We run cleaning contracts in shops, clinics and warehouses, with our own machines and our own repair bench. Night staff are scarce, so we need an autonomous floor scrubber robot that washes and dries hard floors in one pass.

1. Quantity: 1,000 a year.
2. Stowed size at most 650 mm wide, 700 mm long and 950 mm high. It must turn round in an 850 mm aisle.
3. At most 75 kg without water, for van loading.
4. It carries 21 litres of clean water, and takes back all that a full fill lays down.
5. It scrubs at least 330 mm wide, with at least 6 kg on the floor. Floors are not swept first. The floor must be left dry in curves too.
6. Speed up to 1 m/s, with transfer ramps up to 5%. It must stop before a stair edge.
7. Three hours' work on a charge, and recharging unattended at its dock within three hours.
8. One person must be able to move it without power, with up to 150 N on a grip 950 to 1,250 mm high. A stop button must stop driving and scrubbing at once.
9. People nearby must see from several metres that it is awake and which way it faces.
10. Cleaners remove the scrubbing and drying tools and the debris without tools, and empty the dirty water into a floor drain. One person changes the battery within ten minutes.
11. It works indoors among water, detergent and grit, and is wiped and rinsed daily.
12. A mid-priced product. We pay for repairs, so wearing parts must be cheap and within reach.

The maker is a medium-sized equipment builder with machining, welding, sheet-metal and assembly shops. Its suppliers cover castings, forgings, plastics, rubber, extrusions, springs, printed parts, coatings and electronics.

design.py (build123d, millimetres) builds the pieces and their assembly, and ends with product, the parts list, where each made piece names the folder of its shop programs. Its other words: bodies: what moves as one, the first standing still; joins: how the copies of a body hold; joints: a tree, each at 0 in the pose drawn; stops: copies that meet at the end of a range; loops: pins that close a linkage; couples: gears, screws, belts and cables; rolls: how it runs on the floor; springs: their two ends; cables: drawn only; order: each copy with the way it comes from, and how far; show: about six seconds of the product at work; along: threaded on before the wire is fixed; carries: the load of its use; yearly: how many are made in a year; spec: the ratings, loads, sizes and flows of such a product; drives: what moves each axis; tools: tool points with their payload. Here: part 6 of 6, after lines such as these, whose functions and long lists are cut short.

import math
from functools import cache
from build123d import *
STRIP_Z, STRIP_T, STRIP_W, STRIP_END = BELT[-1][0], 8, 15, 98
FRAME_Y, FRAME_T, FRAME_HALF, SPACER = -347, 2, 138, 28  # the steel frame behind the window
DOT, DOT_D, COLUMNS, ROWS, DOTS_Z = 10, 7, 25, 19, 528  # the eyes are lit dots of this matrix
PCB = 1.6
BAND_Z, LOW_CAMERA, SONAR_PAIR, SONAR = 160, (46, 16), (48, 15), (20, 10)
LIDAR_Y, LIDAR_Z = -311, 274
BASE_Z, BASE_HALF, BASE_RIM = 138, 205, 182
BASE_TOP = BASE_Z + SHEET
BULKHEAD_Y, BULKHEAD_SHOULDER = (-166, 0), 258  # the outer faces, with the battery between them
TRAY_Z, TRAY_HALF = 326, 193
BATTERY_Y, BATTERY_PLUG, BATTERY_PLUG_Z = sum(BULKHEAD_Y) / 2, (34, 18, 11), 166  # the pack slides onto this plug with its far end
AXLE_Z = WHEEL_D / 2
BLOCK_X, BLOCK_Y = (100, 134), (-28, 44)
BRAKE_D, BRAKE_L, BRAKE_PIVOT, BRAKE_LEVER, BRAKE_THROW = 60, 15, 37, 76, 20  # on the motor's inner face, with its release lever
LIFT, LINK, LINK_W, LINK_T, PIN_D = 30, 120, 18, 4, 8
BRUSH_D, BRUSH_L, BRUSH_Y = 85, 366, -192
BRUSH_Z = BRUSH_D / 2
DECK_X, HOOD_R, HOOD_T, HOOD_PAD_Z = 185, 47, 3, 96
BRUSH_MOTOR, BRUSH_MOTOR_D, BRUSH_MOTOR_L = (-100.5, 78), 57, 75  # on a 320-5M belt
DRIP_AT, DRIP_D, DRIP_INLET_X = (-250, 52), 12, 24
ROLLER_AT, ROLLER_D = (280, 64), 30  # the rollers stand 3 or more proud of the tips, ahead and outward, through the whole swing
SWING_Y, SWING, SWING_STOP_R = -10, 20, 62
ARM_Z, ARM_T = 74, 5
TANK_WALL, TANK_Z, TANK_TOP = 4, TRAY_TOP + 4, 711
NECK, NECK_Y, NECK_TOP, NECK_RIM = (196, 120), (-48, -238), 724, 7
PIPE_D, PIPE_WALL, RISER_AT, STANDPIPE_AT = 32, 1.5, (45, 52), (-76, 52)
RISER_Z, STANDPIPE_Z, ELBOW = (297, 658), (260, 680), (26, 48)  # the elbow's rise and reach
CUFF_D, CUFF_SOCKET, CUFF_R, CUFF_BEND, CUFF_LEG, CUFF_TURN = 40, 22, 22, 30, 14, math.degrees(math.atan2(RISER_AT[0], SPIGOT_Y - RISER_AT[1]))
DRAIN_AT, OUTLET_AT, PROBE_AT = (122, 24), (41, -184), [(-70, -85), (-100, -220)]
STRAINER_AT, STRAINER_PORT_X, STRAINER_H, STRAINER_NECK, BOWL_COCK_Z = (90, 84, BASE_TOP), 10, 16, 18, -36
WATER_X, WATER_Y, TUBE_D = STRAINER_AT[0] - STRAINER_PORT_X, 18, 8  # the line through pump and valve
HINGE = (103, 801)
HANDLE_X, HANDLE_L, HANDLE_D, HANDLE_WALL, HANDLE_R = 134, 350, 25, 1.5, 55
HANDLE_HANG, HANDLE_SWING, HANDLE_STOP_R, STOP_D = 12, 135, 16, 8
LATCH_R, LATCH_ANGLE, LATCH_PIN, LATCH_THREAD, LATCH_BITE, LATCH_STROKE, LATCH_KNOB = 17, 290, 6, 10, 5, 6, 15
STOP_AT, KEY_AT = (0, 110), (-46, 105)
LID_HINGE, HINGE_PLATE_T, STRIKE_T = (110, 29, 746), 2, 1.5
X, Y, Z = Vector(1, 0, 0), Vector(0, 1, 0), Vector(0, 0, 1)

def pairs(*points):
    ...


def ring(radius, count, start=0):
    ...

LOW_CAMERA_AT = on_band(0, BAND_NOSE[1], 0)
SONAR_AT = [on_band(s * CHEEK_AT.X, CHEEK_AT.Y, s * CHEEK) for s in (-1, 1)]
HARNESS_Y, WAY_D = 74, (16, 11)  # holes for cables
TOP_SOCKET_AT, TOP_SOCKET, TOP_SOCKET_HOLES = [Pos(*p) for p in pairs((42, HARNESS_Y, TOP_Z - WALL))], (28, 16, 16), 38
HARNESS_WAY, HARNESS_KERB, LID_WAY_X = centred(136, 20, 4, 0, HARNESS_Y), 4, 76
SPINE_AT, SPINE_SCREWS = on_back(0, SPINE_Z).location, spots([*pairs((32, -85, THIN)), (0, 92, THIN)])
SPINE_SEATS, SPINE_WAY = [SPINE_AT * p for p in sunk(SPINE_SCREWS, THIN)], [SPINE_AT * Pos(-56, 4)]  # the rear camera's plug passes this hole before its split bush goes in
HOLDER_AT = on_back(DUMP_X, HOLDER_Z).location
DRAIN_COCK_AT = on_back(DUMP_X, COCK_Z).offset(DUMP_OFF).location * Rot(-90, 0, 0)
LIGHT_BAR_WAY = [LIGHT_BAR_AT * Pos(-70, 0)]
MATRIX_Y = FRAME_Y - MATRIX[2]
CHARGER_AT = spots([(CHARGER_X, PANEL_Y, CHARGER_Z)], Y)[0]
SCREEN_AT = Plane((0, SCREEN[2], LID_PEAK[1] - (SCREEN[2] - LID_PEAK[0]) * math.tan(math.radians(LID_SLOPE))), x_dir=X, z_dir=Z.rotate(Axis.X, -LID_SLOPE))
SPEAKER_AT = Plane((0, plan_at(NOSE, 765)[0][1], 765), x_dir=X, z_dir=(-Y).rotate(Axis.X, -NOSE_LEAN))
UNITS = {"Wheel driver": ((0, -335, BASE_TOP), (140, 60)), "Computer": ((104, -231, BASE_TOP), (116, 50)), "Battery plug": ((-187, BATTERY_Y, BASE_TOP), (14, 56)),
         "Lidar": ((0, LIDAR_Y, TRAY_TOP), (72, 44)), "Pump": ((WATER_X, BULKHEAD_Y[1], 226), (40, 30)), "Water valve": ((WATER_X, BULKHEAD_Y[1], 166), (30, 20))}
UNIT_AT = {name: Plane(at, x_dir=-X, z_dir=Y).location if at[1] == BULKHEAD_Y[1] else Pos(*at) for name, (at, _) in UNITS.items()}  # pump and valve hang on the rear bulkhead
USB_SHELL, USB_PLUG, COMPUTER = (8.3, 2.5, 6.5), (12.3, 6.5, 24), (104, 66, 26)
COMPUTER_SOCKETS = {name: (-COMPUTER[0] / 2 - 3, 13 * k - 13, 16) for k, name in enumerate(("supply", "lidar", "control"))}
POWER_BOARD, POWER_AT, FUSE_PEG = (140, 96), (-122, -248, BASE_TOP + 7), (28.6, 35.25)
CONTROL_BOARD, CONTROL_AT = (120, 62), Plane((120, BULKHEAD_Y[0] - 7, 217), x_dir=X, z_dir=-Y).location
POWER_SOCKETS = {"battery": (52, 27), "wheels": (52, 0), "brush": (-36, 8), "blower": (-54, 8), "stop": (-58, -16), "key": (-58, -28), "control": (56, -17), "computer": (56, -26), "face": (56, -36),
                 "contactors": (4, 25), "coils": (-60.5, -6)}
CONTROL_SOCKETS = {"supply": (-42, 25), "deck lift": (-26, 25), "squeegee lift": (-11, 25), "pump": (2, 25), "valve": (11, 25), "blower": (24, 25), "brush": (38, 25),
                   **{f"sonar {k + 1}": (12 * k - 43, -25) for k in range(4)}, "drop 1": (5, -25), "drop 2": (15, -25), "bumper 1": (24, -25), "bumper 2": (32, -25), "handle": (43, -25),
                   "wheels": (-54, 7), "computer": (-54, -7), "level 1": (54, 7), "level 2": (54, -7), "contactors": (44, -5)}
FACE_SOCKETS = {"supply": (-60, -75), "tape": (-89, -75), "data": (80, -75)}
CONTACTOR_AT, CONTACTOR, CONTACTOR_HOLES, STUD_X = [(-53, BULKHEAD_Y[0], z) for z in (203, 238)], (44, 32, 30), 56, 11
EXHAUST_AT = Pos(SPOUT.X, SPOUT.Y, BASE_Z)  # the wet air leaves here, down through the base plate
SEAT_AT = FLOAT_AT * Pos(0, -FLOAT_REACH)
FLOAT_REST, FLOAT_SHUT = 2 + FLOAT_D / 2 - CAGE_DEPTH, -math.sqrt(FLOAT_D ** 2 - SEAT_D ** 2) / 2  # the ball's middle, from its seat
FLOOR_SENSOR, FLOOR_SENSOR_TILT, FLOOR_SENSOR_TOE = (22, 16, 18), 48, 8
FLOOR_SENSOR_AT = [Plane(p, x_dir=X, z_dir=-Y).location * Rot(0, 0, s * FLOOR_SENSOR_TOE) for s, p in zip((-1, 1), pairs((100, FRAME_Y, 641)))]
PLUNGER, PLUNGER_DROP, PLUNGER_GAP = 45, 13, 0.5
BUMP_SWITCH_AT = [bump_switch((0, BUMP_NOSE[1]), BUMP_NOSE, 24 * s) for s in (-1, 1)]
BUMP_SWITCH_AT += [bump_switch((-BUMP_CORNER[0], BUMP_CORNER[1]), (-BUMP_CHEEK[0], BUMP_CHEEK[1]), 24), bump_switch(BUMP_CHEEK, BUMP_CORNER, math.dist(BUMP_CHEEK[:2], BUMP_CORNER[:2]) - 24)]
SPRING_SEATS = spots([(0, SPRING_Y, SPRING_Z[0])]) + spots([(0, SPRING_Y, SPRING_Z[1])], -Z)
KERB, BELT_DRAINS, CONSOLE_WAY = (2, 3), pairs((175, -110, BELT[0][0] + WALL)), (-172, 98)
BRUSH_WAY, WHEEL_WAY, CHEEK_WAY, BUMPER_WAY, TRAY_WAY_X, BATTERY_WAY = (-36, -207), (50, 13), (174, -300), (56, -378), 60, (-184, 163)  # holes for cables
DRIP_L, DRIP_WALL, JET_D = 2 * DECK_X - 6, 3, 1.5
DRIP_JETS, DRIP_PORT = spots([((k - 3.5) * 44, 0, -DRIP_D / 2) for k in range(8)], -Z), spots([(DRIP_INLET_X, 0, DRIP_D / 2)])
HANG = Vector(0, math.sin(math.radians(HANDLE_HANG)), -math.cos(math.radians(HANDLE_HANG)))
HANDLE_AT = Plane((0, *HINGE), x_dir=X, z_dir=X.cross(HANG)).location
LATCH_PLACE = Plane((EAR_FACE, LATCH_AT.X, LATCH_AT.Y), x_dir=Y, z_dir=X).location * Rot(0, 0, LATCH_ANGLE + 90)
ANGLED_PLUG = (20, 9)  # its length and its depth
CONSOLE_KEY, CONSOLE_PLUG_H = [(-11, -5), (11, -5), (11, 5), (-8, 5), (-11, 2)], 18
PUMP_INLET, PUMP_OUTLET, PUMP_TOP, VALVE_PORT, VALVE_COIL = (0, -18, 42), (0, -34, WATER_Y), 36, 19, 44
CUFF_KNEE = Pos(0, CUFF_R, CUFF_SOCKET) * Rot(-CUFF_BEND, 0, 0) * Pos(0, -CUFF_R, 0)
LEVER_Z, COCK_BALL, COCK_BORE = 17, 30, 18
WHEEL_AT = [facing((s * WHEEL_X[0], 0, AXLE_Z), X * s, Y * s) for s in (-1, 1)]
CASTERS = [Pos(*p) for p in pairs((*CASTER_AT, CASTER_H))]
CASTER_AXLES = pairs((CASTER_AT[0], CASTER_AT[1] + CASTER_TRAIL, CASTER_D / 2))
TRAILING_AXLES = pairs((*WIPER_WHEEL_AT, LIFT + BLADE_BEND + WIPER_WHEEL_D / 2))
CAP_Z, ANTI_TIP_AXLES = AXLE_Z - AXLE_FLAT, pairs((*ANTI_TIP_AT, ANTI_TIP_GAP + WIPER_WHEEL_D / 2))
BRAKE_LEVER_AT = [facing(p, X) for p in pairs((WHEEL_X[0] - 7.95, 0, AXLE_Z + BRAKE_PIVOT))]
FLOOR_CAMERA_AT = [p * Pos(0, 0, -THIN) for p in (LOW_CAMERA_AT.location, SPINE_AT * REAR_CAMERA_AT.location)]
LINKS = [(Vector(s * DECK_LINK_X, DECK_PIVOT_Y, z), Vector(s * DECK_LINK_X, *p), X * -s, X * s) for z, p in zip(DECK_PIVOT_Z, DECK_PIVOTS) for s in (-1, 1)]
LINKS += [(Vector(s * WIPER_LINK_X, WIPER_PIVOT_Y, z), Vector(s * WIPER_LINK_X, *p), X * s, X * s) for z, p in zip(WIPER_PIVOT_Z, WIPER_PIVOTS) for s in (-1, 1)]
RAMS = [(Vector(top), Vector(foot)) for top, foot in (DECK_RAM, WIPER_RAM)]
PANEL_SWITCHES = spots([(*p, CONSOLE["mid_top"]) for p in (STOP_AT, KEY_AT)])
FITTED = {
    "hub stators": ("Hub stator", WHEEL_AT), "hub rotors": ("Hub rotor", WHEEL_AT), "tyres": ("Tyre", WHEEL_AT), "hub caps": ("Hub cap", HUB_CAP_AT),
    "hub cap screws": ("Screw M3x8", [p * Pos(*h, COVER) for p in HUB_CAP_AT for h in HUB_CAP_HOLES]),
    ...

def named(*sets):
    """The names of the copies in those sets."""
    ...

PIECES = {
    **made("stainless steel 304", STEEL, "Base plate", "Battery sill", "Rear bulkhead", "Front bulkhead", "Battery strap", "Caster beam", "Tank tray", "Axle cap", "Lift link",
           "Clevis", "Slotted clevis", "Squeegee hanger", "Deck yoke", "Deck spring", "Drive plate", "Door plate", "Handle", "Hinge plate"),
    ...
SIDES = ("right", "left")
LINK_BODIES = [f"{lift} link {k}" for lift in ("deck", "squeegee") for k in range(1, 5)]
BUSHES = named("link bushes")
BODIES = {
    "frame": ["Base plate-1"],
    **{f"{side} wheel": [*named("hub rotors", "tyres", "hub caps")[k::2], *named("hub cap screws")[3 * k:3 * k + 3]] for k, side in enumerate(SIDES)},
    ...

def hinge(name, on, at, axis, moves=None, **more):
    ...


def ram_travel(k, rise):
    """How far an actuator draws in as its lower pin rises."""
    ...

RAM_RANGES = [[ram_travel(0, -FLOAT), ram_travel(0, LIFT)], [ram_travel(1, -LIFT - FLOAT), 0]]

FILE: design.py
DECK_UP, WIPER_DOWN, FLOAT_TRAVEL = RAM_RANGES[0][1], ram_travel(1, -LIFT), round(FLOAT_SHUT - FLOAT_REST, 2)
JOINTS = [
    *[hinge(f"{side} wheel", "frame", WHEEL_AT[k].position, X) for k, side in enumerate(SIDES)],
    *[hinge(f"{side} caster", "frame", CASTERS[k].position, Z) for k, side in enumerate(SIDES)],
    *[hinge(f"{side} caster wheel", f"{side} caster", CASTER_AXLES[k], X) for k, side in enumerate(SIDES)],
    *[hinge(f"{lift} case", "frame", RAMS[k][0], X) for k, lift in enumerate(("deck", "squeegee"))],
    *[{"name": f"{lift} lift", "type": "slide", "on": f"{lift} case", "moves": f"{lift} rod", "at": RAMS[k][1], "axis": (RAMS[k][0] - RAMS[k][1]).normalized(), "range": RAM_RANGES[k]}
      for k, lift in enumerate(("deck", "squeegee"))],
    *[hinge(body, "frame", link[0], X) for body, link in zip(LINK_BODIES, LINKS)],
    hinge("deck", LINK_BODIES[0], LINKS[0][1], X), hinge("carrier", LINK_BODIES[4], LINKS[4][1], X),
    hinge("brush", "deck", (0, BRUSH_Y, BRUSH_Z), X), hinge("brush rotor", "deck", (DECK_X, *BRUSH_MOTOR), X),
    hinge("squeegee swing", "carrier", (0, SWING_Y, ARM_Z), Z, "squeegee", range=[-SWING, SWING], holds_by="load"),
    *[hinge(f"{side} tip roller", "squeegee", pairs((*ROLLER_AT, 64))[k], Z) for k, side in enumerate(SIDES)],
    *[hinge(f"{side} trailing wheel", "squeegee", TRAILING_AXLES[k], X) for k, side in enumerate(SIDES)],
    hinge("handle", "frame", (0, *HINGE), X, range=[0, HANDLE_SWING], holds_by=["Latch pin-1", "Handle hub-2"], after={"handle latch": LATCH_STROKE}),
    {"name": "handle latch", "type": "slide", "on": "frame", "moves": "handle latch", "at": LATCH_PLACE.position, "axis": X, "range": [0, LATCH_STROKE], "holds_by": ["Latch body-1", "Latch pin-1"]},
    hinge("lid", "frame", (0, *LID_HINGE[1:]), -X, range=[0, 88], holds_by=["Lid hinge foot-1", "Lid hinge leaf-1"]),
    hinge("lidar head", "frame", (0, LIDAR_Y, LIDAR_Z), Z),
    {"name": "stop button", "type": "slide", "on": "frame", "moves": "stop button", "at": PANEL_SWITCHES[0].position, "axis": Z, "range": [-4, 0], "holds_by": ["Stop switch-1", "Stop button-1"]},
    hinge("key", "frame", PANEL_SWITCHES[1].position, Z, range=[0, 90], holds_by=["Key switch-1", "Key-1"]),
    hinge("drain lever", "frame", (DRAIN_COCK_AT * Pos(0, 0, LEVER_Z)).position, DRAIN_COCK_AT.y_axis.direction, range=[0, 90], holds_by=["Drain cock-1", "Drain lever-1"]),
    hinge("strainer lever", "frame", Vector(*STRAINER_AT) + Z * BOWL_COCK_Z, Y, range=[0, 90], holds_by=["Strainer bowl-1", "Strainer lever-1"]),
    *[hinge(f"{side} anti-tip wheel", "frame", ANTI_TIP_AXLES[k], X) for k, side in enumerate(SIDES)],
    *[hinge(f"{side} brake lever", "frame", BRAKE_LEVER_AT[k].position, X, range=[0, BRAKE_THROW], holds_by=[f"Hub stator-{k + 1}", f"Brake lever-{k + 1}"]) for k, side in enumerate(SIDES)],
    {"name": "float", "type": "slide", "on": "frame", "moves": "float", "at": (SEAT_AT * Pos(0, 0, FLOAT_REST)).position, "axis": Z, "range": [0, FLOAT_TRAVEL], "holds_by": "load"},
]
LOOPS = [{"between": [body, ("deck", "carrier")[k // 4]], "at": link[1], "axis": X} for k, (body, link) in enumerate(zip(LINK_BODIES, LINKS)) if k % 4]
LOOPS += [{"between": [rod, load], "at": foot, "axis": X} for load, rod, (_, foot) in zip(("deck", "carrier"), ("deck rod", "squeegee rod"), RAMS)]


def joined(how, host, *guests):
    return [[guest, host, how] for guest in guests]


def each_to_each(how, guests, hosts):
    return [[guest, hosts[k * len(hosts) // len(guests)], how] for k, guest in enumerate(guests)]


POSTS = ["Right handle post-1", "Left handle post-1"]
JOINS = [
    ["Battery sill-1", "Base plate-1", "weld"],  # TIG fillets along both sides
    *joined("press", "Base plate-1", *named("base nuts", "spring nut", "power standoffs", "battery stops", "base bushes", "sensor bushes", "exhaust grommet")),
    *joined("press", "Tank tray-1", *named("tray nuts", "frame foot nuts", "tank stops", "tray bushes")), *joined("press", "Caster beam-1", *named("beam nuts")),
    *[join for key in ("tab nuts", "battery bushes") for join in each_to_each("press", named(key), ["Front bulkhead-1", "Rear bulkhead-1"])],
    *joined("press", "Battery strap-1", *named("strap nuts")), *joined("press", "Squeegee hanger-1", *named("hanger nuts")),
    *joined("press", "Rear bulkhead-1", *named("rear bulkhead nuts")), *joined("press", "Front bulkhead-1", *named("front bulkhead nuts", "control standoffs")),
    *joined("press", "Face frame-1", *named("face standoffs", "frame nuts")), *joined("press", "Upper shell-1", *named("tank seals", "spine bush")), *joined("press", "Lower body-1", *named("gutter tubes")),
    *joined("glue", "Tank tray-1", *named("waste pads", "clean pads", "ring pad")), *joined("glue", "Battery-1", *named("battery end pad")),  # self-adhesive pads
    *[["Waste tank-1", strip, "rests"] for strip in named("waste pads")], *[["Clean tank-1", strip, "rests"] for strip in named("clean pads", "ring pad")],
    *each_to_each("press", BUSHES, named("links")),
    *joined("press", "Bearing housing-1", "Lip seal-1", *named("drive outer rings")), *joined("press", "Brush shaft-1", *named("drive inner rings")),
    *joined("press", "Idler hub-1", *named("idler outer ring")), *joined("press", "Idler stub-1", *named("idler inner ring")),
    ["Motor pulley-1", "Brush rotor-1", "glue"],  # the flat carries the torque, and retaining compound keeps it on
    ["Deck knob-1", "Knob bolt-1", "overmould"],
    *joined("glue", "Drip bar-1", "Drip inlet-1", *named("drip plugs")),  # solvent-welded
    *joined("press", "Squeegee carrier-1", *named("swing bushes")), *joined("press", "Squeegee body-1", *named("spigot cuff")), *joined("press", "Riser-1", *named("riser cuff")),
    *joined("glue", "Squeegee body-1", *named("magnets")), *joined("magnet", "Squeegee arm-1", *named("magnets")),
    *joined("press", "Waste tank-1", "Tank seal-1", "Level probe-1", *named("grommets")), *joined("press", "Clean tank-1", "Tank seal-2", "Level probe-2", "Breather-1"),
    *each_to_each("press", named("tank caps"), named("tank seals")), *each_to_each("press", ["Riser-1", "Standpipe-1"], named("grommets")),
    ["Riser collar-1", "Riser-1", "glue"], ["Float housing-1", "Standpipe-1", "glue"],  # solvent-welded
    ["Drain bung-1", "Waste tank-1", "weld"], ["Tank outlet-1", "Clean tank-1", "weld"],  # spun in
    *joined("press", "Feed hose-1", "Tank outlet-1", "Outlet strainer-1"), *joined("clamp", "Feed hose-1", *named("ear clips")), *each_to_each("press", named("drip rings"), ["Riser-1", "Standpipe-1"]),
    *joined("press", "Computer-1", *named("computer plugs")), *joined("press", "Twin USB socket-1", *named("top plugs")), ["Console plug-1", "Console socket-1", "press"],
    *each_to_each("press", named("camera plugs"), named("depth cameras", "oval cameras")),
    ["Elbow-1", "Riser-1", "press"], ["Suction filter-1", "Float housing-1", "press"], ["Debris basket-1", "Tank seal-1", "rests"],
    *joined("press", "Drain hose-1", "Drain bung-1", "Drain cock-1"), *joined("clamp", "Drain hose-1", "Hose holder-1", *named("hose clips")),
    *joined("press", "Blower-1", "Blower cuff-1", "Elbow-2"), *joined("press", "Muffler-1", "Elbow-2", *named("exhaust grommet")),
    *joined("glue", "Sensor band-1", *named("corner sonars", "side sonars")), ["LED tape-1", "Light strip-1", "glue"], ["Speaker-1", "Lid-1", "glue"], *joined("glue", "Console-1", "Handle switch-1", "Light bar-1"),  # foam tape
    *joined("glue", "Lid-1", *named("hinge plates")),  # methacrylate
    *[join for hosts in (named("ears"), POSTS) for join in each_to_each("press", named("ear dowels"), hosts)],
    *each_to_each("press", named("handle bushes"), named("hubs")), *each_to_each("press", named("handle stops"), named("hubs")), ["Handle grip-1", "Handle-1", "press"],
    *joined("glue", "Handle-1", *named("hubs")), *each_to_each("glue", named("friction discs"), named("hubs")), *joined("glue", "Handle hub-1", *named("handle magnet")),  # retaining compound and epoxy
]


def put(way, travel, *names):
    return {"put": list(names), "from": way, "travel": travel}


def fit(key, travel=30, part=slice(None), sign=1):
    """Steps that bring in a set of copies, each along its own axis."""
    ways = {}
    for name, place in list(zip(named(key), FITTED[key][1]))[part]:
        ways.setdefault(tuple(round(sign * c, 4) + 0 for c in place.z_axis.direction), []).append(name)
    return [put(way, travel, *names) for way, names in ways.items()]


def group(name, first, *steps):
    return {"group": name, "steps": [{"put": [first] if isinstance(first, str) else first}, *steps]}


def one(k):
    return slice(k, k + 1)


def link_steps(k, pins):
    """A link gets its bushes, and is pinned to the deck or the carrier."""
    return [group(LINK_BODIES[k], named("links")[k], *fit("link bushes", 10, slice(2 * k, 2 * k + 2))), put(LINKS[k][3], 30, "@" + LINK_BODIES[k]), *fit(pins, 20, one(k % 4))]


def bearing(key, k, way):
    return put(way, 30, named(key + " outer ring" + "s" * (key == "drive"))[k], named(key + " inner ring" + "s" * (key == "drive"))[k])


def ram_steps(k):
    return [{"put": [f"Actuator case-{k + 1}", f"Actuator rod-{k + 1}"], "path": ([[0, -26, 0], [0, 0, 220]], [[0, 80, 20]])[k]},
            *[step for n in (k, k + 2) for step in (*fit("clevis pins", 32, one(n)), put(Z, 14, f"E-clip-{n + 1}"))]]


ORDER = [
    {"put": ["Base plate-1"]}, put(Z, 50, "Battery sill-1"), *fit("base nuts", 8), *fit("spring nut", 8), *fit("power standoffs", 12, sign=-1), *fit("battery stops", 32, sign=-1), *fit("base bushes", 10), *fit("sensor bushes", 10), *fit("exhaust grommet", 14, sign=-1),
    put(Z, 30, *named("cover posts")), *fit("cover post screws"), put(-Z, 20, "Spring seat-2"), *fit("upper seat screw"),
    put(-Z, 30, *named("axle blocks")), *fit("block screws"),
    group("beam", "Caster beam-1", *fit("beam nuts", 8)), put(-Z, 30, "@beam"), *fit("beam screws"),
    *[put(-Z, 30, *named("caster plates", "caster forks", "caster wheels")[k::2]) for k in (0, 1)], *fit("caster screws", 14),
    put(-Z, 30, *named("bumper switches")), *fit("sensor screws"),
    group("deck", "Deck hood-1",
          group("drip bar", "Drip bar-1", *fit("drip plugs", 12)), put(-X, 380, "@drip bar"), put(Z, 20, "Drip inlet-1"),
          put(Z, 30, "Deck yoke-1"), *fit("yoke screws"), put(Z, 20, "Spring seat-1"), *fit("lower seat screw"), put(Z, 20, "Deck spring-1"), put(Z, 30, "Slotted clevis-1"), *fit("deck clevis screws", 50),
          *[step for k in range(4) for step in link_steps(k, "deck pins")], *fit("yoke nuts", 10),
          group("drive end", "Drive plate-1",
                group("spindle", "Bearing housing-1", put(-X, 12, "Lip seal-1"), bearing("drive", 0, X), bearing("drive", 1, X), put(-X, 50, "Brush shaft-1")),
                put(-X, 30, "@spindle"), *fit("housing screws"), put(-X, 30, "Brush motor-1", "Brush rotor-1"), *fit("motor screws"),
                put(X, 30, "Motor pulley-1"), put(X, 30, "Brush pulley-1"), put(Y, 30, "Set screw-1")),
          put(X, 90, "@drive end"), *fit("port screws"), {"put": ["Brush belt-1"], "in_place": "wound"}, put(X, 30, "Belt guard-1"), *fit("guard screws"), *fit("door pegs")),
    put(-Z, 140, "@deck"), *fit("chassis pins", 20, slice(0, 4)),
    group("carrier", "Squeegee carrier-1", *fit("swing bushes", 14), put(Z, 30, "Slotted clevis-2"), *fit("carrier clevis screws", 50),
          group("arm", "Squeegee arm-1", *[put(-Z, 20, *named("trailing forks", "trailing wheels")[k::2]) for k in (0, 1)], *fit("trailing nuts", 10)),
          put(-Z, 20, "@arm"), put(Z, 70, "Swing pin-1"), *fit("swing nut", 12), *fit("swing stop", 20),
          *[step for k in range(4, 8) for step in link_steps(k, "carrier pins")],
          group("hanger", "Squeegee hanger-1", *fit("hanger nuts", 8)), put(Z, 70, "@hanger"), *fit("chassis pins", 20, slice(4, 8)), *fit("hanger pin nuts", 10)),
    put(-Z, 180, "@carrier"), *fit("hanger screws"),
    *[step for k, side in enumerate(SIDES) for step in (
        group(f"{side} wheel", named("hub stators", "hub rotors", "tyres", "brake levers", "lever switches")[k::2], *fit("hub caps", 20, one(k)), *fit("hub cap screws", 12, slice(3 * k, 3 * k + 3))), put(-Z, 140, f"@{side} wheel"))],
    *[step for k, side in enumerate(SIDES) for step in (
        group(f"{side} cap", named("axle caps")[k], put(-Z, 20, *named("anti-tip forks", "anti-tip wheels")[k::2]), *fit("anti-tip nuts", 10, one(k))), put(-Z, 60, f"@{side} cap"))], *fit("axle bolts"),
    group("rear bulkhead", "Rear bulkhead-1", *fit("rear bulkhead nuts", 8), *fit("tab nuts", 8, one(1)), *fit("battery bushes", 10, one(1))), put(Z, 60, "@rear bulkhead"), *fit("bulkhead bolts"),
    put(Z, 60, *named("runners")), *fit("runner screws"),
    group("front bulkhead", "Front bulkhead-1", *fit("front bulkhead nuts", 8), *fit("control standoffs", 12, sign=-1), *fit("tab nuts", 8, one(0)), *fit("battery bushes", 10, one(0))), put(Z, 200, "@front bulkhead"), *fit("bulkhead screws"),
    put(-Y, 40, "Control board-1"), *fit("control screws", 12),
    group("strap", "Battery strap-1", *fit("strap nuts", 8)), put(X, 260, "@strap"), put(-Y, 30, "Clevis-1"), put(Y, 30, "Clevis-2"), *fit("top clevis screws", 45),
    *ram_steps(0), *ram_steps(1),
    put(Y, 40, "Pump-1", "Water valve-1"), *fit("water unit screws", 12), put(Z, 40, "Outlet strainer-1"), *fit("strainer nut", 16, sign=-1), put(-Z, 12, "Strainer bowl-1", "Strainer lever-1"),
    put(Z, 60, *named("pillars")), *fit("pillar screws"),
    put(Z, 80, "Muffler-1"), group("blower", "Blower-1", *fit("blower mounts", 10, sign=-1), put(Z, 20, "Blower cuff-1"), *fit("elbows", 30, one(1))), put(Z, 200, "@blower"), *fit("blower screws", 12),
    put(Z, 60, "Wheel driver-1", "Computer-1", "Battery plug-1"), *fit("base unit screws", 10), put(-Y, 40, "Brush driver-1"), *fit("brush driver screws", 12),
    group("skirt", "Skirt-1", *fit("skirt mounts", 20), *fit("skirt screws", 12)), put(-Y, 140, "@skirt"),
    group("band", "Sensor band-1", *fit("corner sonars", 12, sign=-1), put(-LOW_CAMERA_AT.z_dir, 20, "Floor camera-1"), *fit("floor camera screws", 12)), put(-Y, 280, "@band"),
    *fit("band ledge screws"), *fit("side sonars", 16, sign=-1), put(Z, 20, *named("band spacers")), *fit("band screws", 16), put(Z, 120, "Power board-1"), *fit("power screws", 12),
    *fit("contactors", 40), *fit("contactor screws", 12),
    group("lower body", "Lower body-1", *fit("gutter tubes", 16, sign=-1)), put(Z, 240, "@lower body"), put(Z, 30, "Belt panel-1"),
    group("tray", "Tank tray-1", *fit("tray nuts", 8), *fit("frame foot nuts", 8), *fit("tank stops", 32, sign=-1), *fit("tray bushes", 10)), put(Z, 100, "@tray"), *fit("tray screws"), *fit("pillar top screws"), *fit("waist screws", 40),
    # A draw cord for each of the face's leads is laid now, by hand, from the tray's slots down the waist's nose; it pulls the lead's plug through when the face goes in.
    put(Z, 140, "Lidar body-1", "Lidar head-1"), *fit("tray unit screws", 10),
    put(Z, 90, *named("waste pads", "clean pads", "ring pad")),
    # Each pipe's head is held inside the tank, through the neck, while the pipe is pushed up into it.
    group("waste tank", "Waste tank-1", put(-Z, 14, "Drain bung-1"), *fit("grommets", 14, sign=-1),
          {"put": ["Float housing-1", "Suction filter-1", "Float ball-1"], "path": [[70, -65, 0], [0, 0, 120]]}, put(-Z, 440, "Standpipe-1"),
          {"put": ["Riser collar-1"], "path": [[0, 0, 320], [0, -100, 0], [0, 0, 100]]}, {"put": ["Elbow-1"], "path": [[0, -80, 0], [0, 0, 100]]}, put(-Z, 370, "Riser-1"),
          put(-Z, 360, "Level probe-1"), put(-Z, 70, *named("drip rings"))),
    put(Z, 160, "@waste tank"), {"put": named("riser cuff"), "path": [[0, 0, -62], [0, 100, 0]]},  # through the rear opening, and up onto the riser
    # The feed hose is crimped to the clean tank, and tried for leaks, on the bench. As the tank comes down, the hose's free end goes through tray and belt floor; a hand in the
    # empty battery bay takes it through the gap in the front bulkhead, and on to the strainer. In service it is cut loose there, and comes out with the tank.
    group("clean tank", "Clean tank-1", put(-Z, 360, "Level probe-2"), put(-Z, 14, "Tank outlet-1"), put(Z, 20, "Breather-1"),
          {"put": ["Feed hose-1"], "in_place": "threaded"}, {"put": ["Ear clip-1"], "along": "Feed hose-1"}),
    put(Z, 420, "@clean tank"), {"put": ["Ear clip-2"], "along": "Feed hose-1"},
    *[put(Z, 400, post) for post in POSTS], *fit("post screws"),
    put(Z, 20, "Console socket-1", "Twin USB socket-1"), *fit("top socket screws", 10),
    group("light", "Light strip-1", put(Z, 12, "LED tape-1")), put(Z, 340, "@light"),
    group("face", "Face frame-1", *fit("face standoffs", 10, sign=-1), *fit("frame nuts", 8), *fit("depth cameras"), *fit("oval cameras"), *fit("camera screws", 12),
          *fit("camera plugs", 12, sign=-1), *fit("drop sensors"), *fit("drop sensor screws", 12)), put(Z, 420, "@face"), *fit("frame screws", 100),
    put(-Y, 50, "Face board-1"), *fit("mask spacers", 40), put(-Y, 40, "Dot mask-1"), *fit("mask screws", 40), *fit("window spacers", 50),
    group("shell", "Upper shell-1", group("spine", "Spine cover-1", *fit("floor cameras", 20, one(1), -1), *fit("rear camera screws", 12)), put(SPINE_AT.z_axis.direction, 30, "@spine"),
          *fit("spine screws", 50), *fit("spine nuts", 10), *fit("spine bush", 10), put(HOLDER_AT.z_axis.direction, 20, "Hose holder-1"), *fit("holder screw", 12)),
    put(Z, 390, "@shell"), put(Z, 10, *named("strikes")), *fit("shell screws"), put(-Y, 30, "Face window-1"), *fit("window screws"),
    *fit("tank seals", 30), put(Z, 110, "Debris basket-1"), put(Z, 40, *named("tank caps")),
    {"put": ["Drain hose-1"], "in_place": "threaded"}, {"put": named("hose clips"), "along": "Drain hose-1"}, put(DRAIN_COCK_AT.z_axis.direction, 30, "Drain cock-1", "Drain lever-1"),
    group("rear panel", "Rear panel-1", put(Y, 20, "Charging contacts-1"), *fit("charger screws", 12)), {"put": ["@rear panel"], "path": [[0, 21, 0], [0, 0, 45], [-440, 0, 0]]}, *fit("panel screws"),
    *fit("console spacers", 14),
    group("console", "Console-1", put(Z, 45, "Stop switch-1", "Stop button-1"), put(Z, 45, "Key switch-1", "Key-1"), *fit("panel nuts", 45, sign=-1), put(-Z, 70, "Handle switch-1"), put(Y, 10, "Light bar-1")),
    *fit("top plugs", 12), put(Z, 14, "Console plug-1"), put(Z, 110, "@console"), *fit("console screws"),
    group("handle", "Handle-1", {"put": ["Handle grip-1"], "along": "Handle-1"}, put(-HANG, 45, *named("hubs")), *fit("handle bushes", 14), *fit("handle stops", 20), *fit("handle magnet", 8, sign=-1),
          *fit("friction discs", 10), put(-X, 20, "Handle ear-1"), put(X, 20, "Handle ear-2"), *fit("handle pins", 63), *fit("pin screws"), put(X, 28, "Latch body-1", "Latch pin-1"),
          *[step for part in ("thrust washers", "hub washers", "disc springs", "hub screws") for step in fit(part, 20)]),
    put(Z, 120, "@handle"), *fit("ear dowels"), *fit("ear screws"), put(-X, 40, "Right tower cover-1"), put(X, 40, "Left tower cover-1"), *fit("tower screws"),
    group("lid", "Lid-1", put(-Z, 20, *named("hinge plates")), put(SCREEN_AT.z_dir, 30, "Touchscreen-1"), *fit("screen screws", 10), put(-SPEAKER_AT.z_dir, 20, "Speaker-1"), put(-Z, 30, *named("catches")), *fit("catch screws", 12),
          *[put(Z, 20, *named("hinge feet", "hinge leaves")[k::2]) for k in (0, 1)], *fit("lid screws", 14)),
    put(Z, 110, "@lid"), *fit("hinge screws"),
    group("battery", "Battery-1", *fit("battery end pad", 10)), put(X, 400, "@battery"), put(X, 30, "Battery door-1"), *fit("battery door screws"),
    {"put": named("computer plugs"), "path": [[0, -10, 0], [0, 0, 60], [-70, 0, 0], [0, -170, 0]]}, put(-Y, 190, "Front cover-1"), *fit("cover screws"),
    put(-X, 420, "Hopper-1"), put(-X, 420, "Roller brush-1"),
    group("door", "Door plate-1", group("idler", "Idler hub-1", bearing("idler", 0, X), put(-X, 24, "Idler stub-1")), put(X, 20, "@idler"),
          *fit("stub screw", 34), put(X, 20, "Wide washer M5-1"), *fit("stub nut", 20), put(-X, 20, "Door cover-1"), *fit("door screws", 14)),
    put(-X, 60, "@door"), group("knob", "Knob bolt-1", put(-X, 40, "Deck knob-1")), put(-X, 40, "@knob"),
    group("squeegee", "Squeegee body-1", *fit("pegs", 16), *fit("magnets", 10), put(-Z, 40, "Rear blade-1", "Front blade-1"), put(-Z, 40, "Rear strap-1", "Front strap-1"),
          *fit("rear blade screws", 14), *fit("front blade screws", 14), *fit("tip rollers", 20), *fit("roller pins")),
    put(-Z, 110, "@squeegee"), *fit("spigot cuff"),
]


def cable(d, finish, *corners):
    """A run through the corners (x, y, z, and the body if not the frame), each rounded to a little over three diameters."""
    points, bodies = [Vector(*tuple(c)[:3]) for c in corners], [(*c, "frame")[3] for c in corners]
    ways, legs = [(b - a).normalized() for a, b in zip(points, points[1:])], [(b - a).length for a, b in zip(points, points[1:])]
    reach = [0, *[3.2 * d * math.tan(math.radians(a.get_angle(b)) / 2) for a, b in zip(ways, ways[1:])], 0]
    room = [min(1, leg / (a + b + 1e-6)) for leg, a, b in zip(legs, reach, reach[1:])]
    through = [[bodies[0], points[0], ways[0]]]
    for k in range(1, len(points)):
        for point, way in [(points[k] + way * (sign * reach[k] * min(room[k - 1:k + 1])), way) for sign, way in zip((-1, 1), ways[k - 1:k + 1])]:
            if (point - through[-1][1]).length > 0.5:
                through.append([bodies[k], point, way])
    return {"d": d, "finish": finish, "through": [[body, [round(v, 1) for v in point], [round(v, 3) for v in way]] for body, point, way in through]}


def in_cuff(key, body, sign):
    """An end of the suction hose, in the leg of its cuff; it runs out of the cuff, or into it."""
    end = FITTED[key][1][0] * CUFF_KNEE * Pos(0, 0, CUFF_LEG - 4)
    return [body, [round(v, 1) for v in end.position], [round(sign * v, 3) for v in end.z_axis.direction]]


def from_power(socket, z, dx=0, dy=0):
    """Up out of a socket of the power board, so far off its middle, to a corner at height z."""
    x, y = POWER_AT[0] + POWER_SOCKETS[socket][0] + dx, POWER_AT[1] + POWER_SOCKETS[socket][1] + dy
    return (x, y, POWER_AT[2] + PCB + 3), (x, y, z)


def from_control(socket, y=-196):
    """Forward out of a socket of the control board, to a corner at y."""
    at = (CONTROL_AT * Pos(*CONTROL_SOCKETS[socket], PCB + 3)).position
    return tuple(at), (at.X, y, at.Z)


def from_face(socket):
    """Down out of a socket on the back of the face board."""
    x, z = FACE_SOCKETS[socket][0], DOTS_Z + FACE_SOCKETS[socket][1]
    return (x, MATRIX_Y + 2.6, z), (x, MATRIX_Y + 2.6, 400)


def plug_end(key, k):
    return (FITTED[key][1][k] * Pos(0, 0, USB_PLUG[2])).position


def to_computer(socket):
    """Down in front of the computer, and into the plug in one of its USB sockets."""
    at = plug_end("computer plugs", socket)
    return (at.X, at.Y - 14, 234), (at.X, at.Y - 14, at.Z), tuple(at)

def to_computer_side(socket, z):
    """Down from a corner at height z, and into a socket in the computer's side."""
    at = Vector(*UNITS["Computer"][0]) + COMPUTER_SOCKETS[socket]
    return (at.X - 20, at.Y, z), (at.X - 20, at.Y, at.Z), tuple(at)


def slot_x(lane):
    """Where a lead passes the tray: lanes 0 to 2 through the right slot, and 3 to 9 through the left."""
    return TRAY_WAY_X + 4 * (lane - 6) if lane > 2 else 4 * lane - TRAY_WAY_X


def down_the_waist(lane):
    """Through a slot in the tray, back under it and over the kerb, down the waist's nose, and forward under the gutter."""
    x, nose, under = slot_x(lane), 4 * lane - 18, TRAY_Z - 3.3
    return (x, -324, 352), (x, -324, under), (x, -302, under), (nose, -234, under), (nose, -213, under), (nose, -213, 251), (nose, -236, 251)


def from_camera(k, lane):
    """From an angled plug down the gap between the face frame and the clean tank."""
    at, x = (FITTED["camera plugs"][1][k] * Pos(0, -ANGLED_PLUG[0], 3 - ANGLED_PLUG[1])).position, slot_x(lane)
    return tuple(at), (at.X, at.Y, at.Z - 9), (x, -340, 590 if abs(at.X - x) < 90 else 480), (x, -340, 376), *down_the_waist(lane)


def down_the_back(lane):
    """From a socket under the console, down the waste tank's flute, through the waist, round the exhaust and forward past the battery's far end. Lanes 0 and 1 are the USB leads."""
    (x, y), z, side = ring(4, 6, -30)[lane], 250 - 5 * lane, 1 if lane < 2 else -1
    way, start = (x + CONSOLE_WAY[0], y + CONSOLE_WAY[1]), (TOP_SOCKET_AT[lane < 2] * Pos(-side * TOP_SOCKET[0] / 2, y, 10)).position
    return (tuple(start), (x, start.Y, start.Z), (x, 84 + y, 700), (x, 128, 376 + 5 * lane), (way[0], 128, 376 + 5 * lane), (*way, 361), (*way, z + 16), (GAP_X - 1, 90, z), (GAP_X - 1, -200, z))


def to_console_plug(k):
    """Down into the console's plug, from a loop that lets the console be lifted to reach it."""
    at = (TOP_SOCKET_AT[0] * Pos(9 - 6 * k, 0, TOP_SOCKET[2] + CONSOLE_PLUG_H)).position
    return (at.X, at.Y, 784), tuple(at)


def to_wheel(side):
    x, y, z = side * WHEEL_WAY[0], WHEEL_WAY[1], 197 + 4 * side
    return (GAP_X, -210, z), (GAP_X, 10, z), (x, y - 2, z - 6), (x, y, 100), (side * 60, 0, AXLE_Z), (side * (BLOCK_X[0] + 4), 0, AXLE_Z)


def from_stud(contactor, side):
    """Forward from a contactor's stud, to a corner."""
    x, face, z = CONTACTOR_AT[contactor]
    return (x + side * STUD_X, face - CONTACTOR[2] - 4, z), (x + side * STUD_X, -221, z)


def from_bumper(k, way):
    """From the back of a bumper switch, up through a bush in the base plate."""
    back = BUMP_SWITCH_AT[k] * Pos(0, 7, -PLUNGER_DROP) if k > 1 else BUMP_SWITCH_AT[k] * Pos(math.copysign(15, way[0]), 2, -PLUNGER_DROP)
    return tuple(back.position), (*way, BASE_Z - PLUNGER_DROP), (*way, 160)


GAP_X, TERMINAL_Y, TERMINAL_Z = -192, UNITS["Wheel driver"][0][1] + 42, BASE_TOP + 15
on_pump, on_valve = [lambda *point, name=name: (UNIT_AT[name] * Pos(*point)).position for name in ("Pump", "Water valve")]
POWER, SIGNAL, HOSE, TUBE = "#b8281e rubber", "black rubber", "dark grey rubber", "#9fc8e0 plastic"

# Rails
#   25.2 V battery, 50 Ah, fused at 50 A inside: through its plug into the power board and a 40 A fuse. The dock's contacts feed the plug's charging poles, 20 A, fused at 25 A
#     in the pack, whose BMS keeps them dead off the dock.
#   25.2 V logic, 4 A: through a 5 A fuse and the key switch to both converters and the control board, and through each contact of the stop button to one contactor's coil.
#   25.2 V motors, behind two contactors in series, so that one welded contact can't defeat the stop: on fuses of 20, 15, 10 and 5 A wheel driver 12 A (30 A for two seconds),
#     brush driver 5 A, blower 7 A and control board 3 A (two lifts, pump, valve). The control board closes the coils' common return only while both mirror contacts show open,
#     and after the drivers' capacitors are charged; a released button restarts nothing until the touchscreen is pressed.
#   Precharge: a relay, whose contact is fed by one contact of the stop button and whose coil by the other, a 0.2 A polyfuse and 27 ohm. The control board closes it for 0.5 s at most:
#     a shorted rail puts 10 J into the 5 W resistor, and if the relay sticks, the polyfuse keeps it under 4.3 W.
#   12 V, 5 A, from the power board: computer 15 W, which feeds lidar 4 W, six cameras 12 W and touchscreen 8 W, whose amplifier drives the speaker: 39 W of 60.
#     Its eight USB sockets take six cameras, touchscreen and face board, which has its own USB microcontroller.
#   5 V, 3 A, from the power board: face board and LED tape.
#   5 V, 1 A, on the control board: sonars, drop sensors, level probes, the lifts' Hall sensors, the handle switch and the light bar; dividers bring the analogue ones to 3.2 V.
# Each hub motor's phases, Hall sensors, encoder and brake coil go to the wheel driver; the brakes are held off by the motor rail, so the stop button and a dead battery both set them.
# Each lever switch goes through its motor's lead to an inhibit input of the wheel driver: while a brake is released by hand, or a wire is broken, neither wheel is driven, and the touchscreen says why.
# The brush motor's phases and Hall sensors go to the brush driver. The control board's two H-bridges drive the lifts and its MOSFETs the pump, the valve and the contactors;
# it commands the wheel driver over CAN, at 1 m/s2 at most, and brush driver and blower by PWM. For wet tyres it keeps to 0.6 m/s while scrubbing, and for 20 m after that or after a start. The deck's H-bridge is limited to 140 N of pull, and lets the deck down again if it stalls.
# The pump is pulsed for 0.1 to 0.3 l/min, and pauses while the robot spins. Lidar, cameras and sonars slow the robot to a crawl before an obstacle; the bumper is the last resort at that speed.
CABLES = [
    # The suction hose is a wire-reinforced stretch hose, 180 between its cuffs when closed and 360 when drawn out; it takes lift, float and swing by stretching
    {"d": 38, "finish": HOSE, "through": [in_cuff("riser cuff", "frame", 1), in_cuff("spigot cuff", "squeegee", -1)]},
    cable(TUBE_D, TUBE, (WATER_X, STRAINER_AT[1], BASE_TOP + STRAINER_H + 3), (WATER_X, STRAINER_AT[1], on_pump(*PUMP_INLET).Z), on_pump(*PUMP_INLET) - Y * 6),
    cable(TUBE_D, TUBE, on_pump(*PUMP_OUTLET) + Z * 6, on_valve(0, VALVE_PORT - 6, WATER_Y)),
    cable(TUBE_D, TUBE, on_valve(0, 6 - VALVE_PORT, WATER_Y), (WATER_X, WATER_Y, 104), (68, -40, 104), (60, -140, 101, "deck"), (DRIP_INLET_X, -190, 101, "deck"), (DRIP_INLET_X, DRIP_AT[0], 101, "deck"),
          (DRIP_INLET_X, DRIP_AT[0], 68, "deck")),
    # Supply
    cable(8, POWER, *from_power("battery", 186), (-140, -212, 180), (BATTERY_WAY[0], -208, BATTERY_WAY[1]), (BATTERY_WAY[0], BATTERY_Y - 21, BATTERY_WAY[1])),
    cable(7, POWER, CHARGER_AT.position, CHARGER_AT.position - Y * 20, (-114, 84, 174), (-128, 26, 166), (BATTERY_WAY[0], 26, BATTERY_WAY[1]), (BATTERY_WAY[0], BATTERY_Y + 21, BATTERY_WAY[1])),
    cable(6, POWER, *from_power("contactors", 203, dy=3.6), *from_stud(0, -1)[::-1]),
    cable(6, POWER, *from_stud(0, 1), *from_stud(1, 1)[::-1]),
    cable(6, POWER, *from_power("contactors", 238, dy=-3.6), *from_stud(1, -1)[::-1]),
    cable(8, POWER, *from_power("wheels", 210), (-17, -248, 210), (-17, -248, TERMINAL_Z), (-17, TERMINAL_Y, TERMINAL_Z)),
    cable(5, POWER, *from_power("brush", 214), (-155, -215, 222), (-155, BULKHEAD_Y[0] - 18, 222)),
    cable(5, POWER, *from_power("blower", 209), (GAP_X, -200, 209), (GAP_X, 18, 206), (-140, 18, 180), (-106, 34, 180)),
    cable(4.5, POWER, *from_power("control", 242), (30, -240, 242), *from_control("supply", -215)[::-1]),
    cable(4.5, POWER, *from_power("computer", 222), *to_computer_side("supply", 222)),
    cable(3.5, POWER, *from_face("supply"), (slot_x(0), -346, 376), *down_the_waist(0), *from_power("face", 240)[::-1]),
    *[cable(3.5, POWER, (6 * s, STOP_AT[1] - 9, 765), (6 * s, 86, 765), (-8 - 5 * k, HARNESS_Y + 2 * s, 784), *to_console_plug(k)) for k, s in enumerate((1, -1))],
    cable(3.5, POWER, (KEY_AT[0] - 11, KEY_AT[1], 770), (-72, KEY_AT[1], 770), (-70, 82, 784), *to_console_plug(2)),
    *[cable(3.5, POWER, *down_the_back(k), *from_power("stop", 250 - 5 * k, 2.5 * s)[::-1]) for k, s in ((2, 1), (4, -1))],
    cable(3.5, POWER, *down_the_back(3), *from_power("key", 235)[::-1]),
    *[cable(3, POWER, *from_power("coils", z + 8), (-88, -206, z + 8), (-88, -182, z + 8), (x - CONTACTOR[0] / 2, -182, z + 8)) for x, _, z in CONTACTOR_AT],
    # Motors
    cable(7, SIGNAL, (-38, TERMINAL_Y, TERMINAL_Z), (-38, -262, TERMINAL_Z), (-60, -258, 193), (-120, -244, 193), *to_wheel(-1)),
    cable(7, SIGNAL, (6, TERMINAL_Y, TERMINAL_Z), (6, -262, TERMINAL_Z), (-20, -250, 201), (-120, -235, 201), *to_wheel(1)),
    cable(5, SIGNAL, (-104, -178, 188), (-104, -178, 164), (*BRUSH_WAY, 164), (BRUSH_WAY[0] - 3.5, BRUSH_WAY[1] + 2, 130), (10, -232, 131), (45, -215, 131), (45, -150, 131), (60, -124, 92, "deck"), (110, -122, 88, "deck")),
    cable(4, SIGNAL, *from_control("deck lift", -232), (40, -232, 250), (0, -232, 250, "deck case"), (0, -210, 250, "deck case")),
    cable(4, SIGNAL, *from_control("squeegee lift", -244), (-150, -244, 246), (GAP_X - 6, -205, 214), (GAP_X - 6, 5, 205), (38, 5, 205), (36, 12, 240, "squeegee case"), (14, 25, 240, "squeegee case")),
    cable(3, SIGNAL, *from_control("pump", -192), (122, -192, 262), (110, -140, 262), (WATER_X, -70, 262), (WATER_X, -30, 274), (WATER_X, WATER_Y, 274), on_pump(0, PUMP_TOP, WATER_Y)),
    cable(3, SIGNAL, *from_control("valve", -192), (131, -192, 262), (116, -140, 262), (70, -60, 268), (70, -20, 274), (70, VALVE_COIL, 274), (70, VALVE_COIL, 200), on_valve(4, 9, VALVE_COIL)),
    # Commands
    cable(3, SIGNAL, *from_control("wheels", -228), (44, -278, 200), (42, -278, TERMINAL_Z), (42, TERMINAL_Y, TERMINAL_Z)),
    cable(3, SIGNAL, *from_control("brush", -250), (-115, -250, 246), (-115, -205, 222), (-115, BULKHEAD_Y[0] - 18, 222)),
    cable(3, SIGNAL, *from_control("blower", -256), (-150, -256, 246), (GAP_X, -205, 217), (GAP_X, 12, 215), (-140, 12, 190), (-100, 27, 190)),
    *[cable(3, SIGNAL, *from_control("contactors", -224 - 4 * k), (-22, -224 - 4 * k, z + 8), (-22, -182, z + 8), (x + CONTACTOR[0] / 2, -182, z + 8)) for k, (x, _, z) in enumerate(CONTACTOR_AT)],
    cable(3, SIGNAL, *from_control("computer", -200), *to_computer_side("control", 210)),
    cable(3, SIGNAL, *from_face("data"), (slot_x(8), -344, 376), *down_the_waist(8), *to_computer(6)),
    cable(2.5, POWER, from_face("tape")[0], (FACE_SOCKETS["tape"][0], MATRIX_Y + 2.6, STRIP_Z + 4), (FACE_SOCKETS["tape"][0], -375, STRIP_Z + 4)),
    # Sensors; each side's two bumper switches are in series
    *[cable(3, SIGNAL, *from_control(f"sonar {k + 1}", -228 + 4 * k), (s * 60, -290, 204), (s * 130, -290, 204), (at.origin - at.z_dir * 45 + Z * 30), (at.origin - at.z_dir * 32), at.origin - at.z_dir * 17) for k, (s, at) in enumerate(zip((-1, 1), SONAR_AT))],
    *[cable(3, SIGNAL, *from_control(f"sonar {k + 3}", -194), (98, -200 - 4 * k, 212), (80, -262, 214), (s * 198, -276, 214), (s * 199, -276, BAND_Z + 9)) for k, s in enumerate((-1, 1))],
    *[cable(3, SIGNAL, (at * Pos(0, -FLOOR_SENSOR[1] / 2, 3)).position, (at.position.X, FRAME_Y - 3, 600), (at.position.X, FRAME_Y - 3, 394), (slot_x(lane), -336, 368), *down_the_waist(lane),
            (24 + 4 * k, -246, 224), (125 + 10 * k, -236, 224), (125 + 10 * k, -196, 220), *from_control(f"drop {k + 1}", -196)[::-1]) for k, (at, lane) in enumerate(zip(FLOOR_SENSOR_AT, (1, 3)))],
    *[cable(3, SIGNAL, *from_bumper(k, (s * BUMPER_WAY[0], BUMPER_WAY[1])), (s * BUMPER_WAY[0], BUMPER_WAY[1], 186), (78, -326 - 4 * k, 190), (154 + 4 * k, -326 - 4 * k, 190), *from_control(f"bumper {k + 1}", -215)[::-1]) for k, s in enumerate((-1, 1))],
    *[cable(3, SIGNAL, *from_bumper(k + 2, (s * CHEEK_WAY[0], CHEEK_WAY[1])), (s * CHEEK_WAY[0], CHEEK_WAY[1], 196), (s * 130, -294, 196), (146 + 4 * k, -270, 196), *from_control(f"bumper {k + 1}", -219)[::-1]) for k, s in enumerate((-1, 1))],
    cable(3, SIGNAL, (-89, HINGE[0], 786), (-70, 96, 788), (-66, HARNESS_Y + 4, 786), *to_console_plug(3)),
    cable(3, SIGNAL, *down_the_back(5), (-150, -262, 240), (163, -262, 240), *from_control("handle", -200)[::-1]),
    cable(2.5, SIGNAL, LIGHT_BAR_WAY[0].position, (LIGHT_BAR_WAY[0] * Pos(0, 0, -16)).position, (-96, 120, 770), (-96, 113, 786)),
    *[cable(3, SIGNAL, (*at, TANK_Z - 6), (at[0] + dx, at[1] + dy, 321.5), (-76, -184 - 5 * k, 321.5), (-36 + 4 * k, -184 - 5 * k, 321.5), (-36 + 4 * k, -190, 262), (-20, -222 - 4 * k, 258), (150, -222 - 4 * k, 254), *from_control(f"level {k + 1}", -210)[::-1])
      for k, (at, dx, dy) in enumerate(zip(PROBE_AT, (-4, 12), (-16, 12)))],
    cable(3.5, SIGNAL, (0, -398, BAND_Z), (0, -384, BAND_Z), (0, -384, 234), *to_computer(7)),
    cable(3.5, SIGNAL, (30, -324, 366), (slot_x(9), -324, 366), *down_the_waist(9)[1:-1], *to_computer_side("lidar", 251)),
    *[cable(3, SIGNAL, *from_camera(k, lane), *to_computer(lane - 2)) for k, lane in ((2, 4), (1, 5), (0, 6), (3, 7))],
    *[cable(3.5, SIGNAL, *down_the_back(k), (-150, -270 - 5 * k, 246), *to_computer(k)) for k in (0, 1)],
    cable(3, SIGNAL, (FLOOR_CAMERA_AT[1] * Pos(-42, 0, -9)).position, (SPINE_WAY[0] * Pos(0, 0, 16)).position, (SPINE_WAY[0] * Pos(0, 0, -13)).position, (12, 102, 600), (10, 88, 700), (13, 80, 722), (13, 80, 780),
          plug_end("top plugs", 0) + Z * 16.5, plug_end("top plugs", 0)),
    # The touchscreen's lead leaves the lid beside a hinge; its loop in the console pays out the 20 that the lid takes as it opens.
    cable(3.5, SIGNAL, (60, -180, 746, "lid"), (126, -150, 730.5, "lid"), (126, -26, 730.5, "lid"), (LID_HINGE[0], -8, 730.5, "lid"), (LID_HINGE[0], 12, 730.5, "lid"), (82, 23, 730.5, "lid"),
          (LID_WAY_X, 48, 730.5), (LID_WAY_X, 68, 730.5), (LID_WAY_X - 2, 71, 786),
          plug_end("top plugs", 1) + Z * 22.5, plug_end("top plugs", 1)),
    cable(2.5, SIGNAL, (14, -369, 762, "lid"), (14, -340, 764, "lid"), (14, -302, 772, "lid")),
]

product = {
    "name": "Autonomous floor scrubber robot",
    "yearly": 1000,
    "pieces": PIECES,
    "bodies": BODIES,
    "joins": JOINS,
    "joints": JOINTS,
    "loops": LOOPS,
    "couples": [{"follows": "brush rotor", "drive": "brush", "between": ["Motor pulley-1", "Brush pulley-1"], "belt": "Brush belt-1"}],
    "springs": [{"copy": "Deck spring-1", "from": ["deck", SPRING_SEATS[0].position], "to": ["frame", SPRING_SEATS[1].position]}],
    "stops": [*[{"joint": "squeegee swing", "at": a, "between": ["Squeegee arm-1", named("swing stop")[0]]} for a in (-SWING, SWING)],
              *[{"joint": "handle", "at": a, "between": ["Stop dowel-1", "Handle ear-1"]} for a in (0, HANDLE_SWING)],
              *[{"joint": "float", "at": a, "between": ["Float ball-1", stop]} for a, stop in ((0, "Suction filter-1"), (FLOAT_TRAVEL, "Float housing-1"))]],
    "drives": [
        *[{"joint": f"{side} wheel", "by": [f"Hub stator-{k}", f"Hub rotor-{k}"], "rated": 6, "peak": 15, "speed": 920, "brake": True} for k, side in enumerate(SIDES, 1)],
        *[{"joint": f"{lift} lift", "by": [f"Actuator case-{k}", f"Actuator rod-{k}"], "rated": 400, "peak": 500, "speed": 12, "brake": True}  # the lead screw locks itself
          for k, lift in enumerate(("deck", "squeegee"), 1)],
        {"joint": "brush", "by": ["Brush motor-1", "Brush rotor-1"], "rated": 1.3, "peak": 3.2, "speed": 5000},
        {"joint": "lidar head", "by": ["Lidar body-1", "Lidar head-1"], "rated": 0.005, "peak": 0.01, "speed": 5400},
    ],
    "tools": [{"on": "Roller brush-1", "at": [0, BRUSH_Y, 0], "payload_kg": 0.8}, {"on": "Clean tank-1", "at": [0, NECK_Y[1], 520], "payload_kg": 21}],  # a full hopper, a full tank
    "rolls": {"along": [0, -1, 0], "wheels": [*[[f"{side} wheel", f"Tyre-{k}"] for k, side in enumerate(SIDES, 1)], *[[f"{side} caster wheel", f"Caster wheel-{k}"] for k, side in enumerate(SIDES, 1)]]},
    "cables": CABLES,
    "order": ORDER,
    "carries": [{"on": ["Clean tank-1"], "newtons": 210}, {"on": ["Waste tank-1"], "newtons": 240}],
    "show": [
        {"move": {"handle latch": LATCH_STROKE}, "seconds": 0.2},
        {"move": {"deck lift": DECK_UP, "handle": HANDLE_SWING, "lid": 70}, "seconds": 1.1},
        {"move": {"handle": 0, "lid": 0, "lidar head": 360}, "seconds": 1},
        {"move": {"handle latch": 0, "deck lift": 0, "squeegee lift": WIPER_DOWN, "lidar head": 720}, "light": True, "seconds": 0.8},
        {"move": {"roll": 350, "brush": 1440, "lidar head": 1800, "squeegee swing": SWING}, "seconds": 1.5, "steady": True},
        {"move": {"roll": 700, "brush": 2880, "lidar head": 2880, "squeegee swing": -SWING}, "seconds": 1.5, "steady": True},
        {"move": {"squeegee swing": 0, "squeegee lift": 0}, "seconds": 0.6},
    ],
    "spec": {"size": [590, 635, 825], "grams": 66000, "volts": 25.2, "watts": 360, "run_hours": 3,
             "loads": [{"on": "Handle-1", "newtons": 150, "way": [0, -1, 0], "at": (HANDLE_AT * Pos(0, HANDLE_L)).position}],
             "flows": [{"of": "air", "bar": 0.08, "in": [*RISER_AT, RISER_Z[0] + 10], "out": EXHAUST_AT.position, "open": {"float": 0}, "shut": {"float": FLOAT_TRAVEL}, "bore": 18},
                       {"of": "water", "bar": 0.04, "in": [*RISER_AT, RISER_Z[0] + 10], "out": (DRAIN_COCK_AT * Pos(0, 0, 2 * LEVER_Z + 4)).position, "open": {"drain lever": 90},
                        "shut": {"drain lever": 0, "float": FLOAT_TRAVEL}, "bore": 14},
                       {"of": "water", "bar": 0.06, "in": [*OUTLET_AT, TANK_Z - 8], "out": Vector(*STRAINER_AT) + Z * (BOWL_COCK_Z - 12), "open": {"strainer lever": 90}, "shut": {"strainer lever": 0}, "bore": 7},
                       {"of": "water", "bar": 1, "in": [DRIP_INLET_X, DRIP_AT[0], DRIP_AT[1] + 10], "out": DRIP_JETS[0].position + Vector(0, *DRIP_AT) + Z * 2.5, "bore": JET_D}]},
}
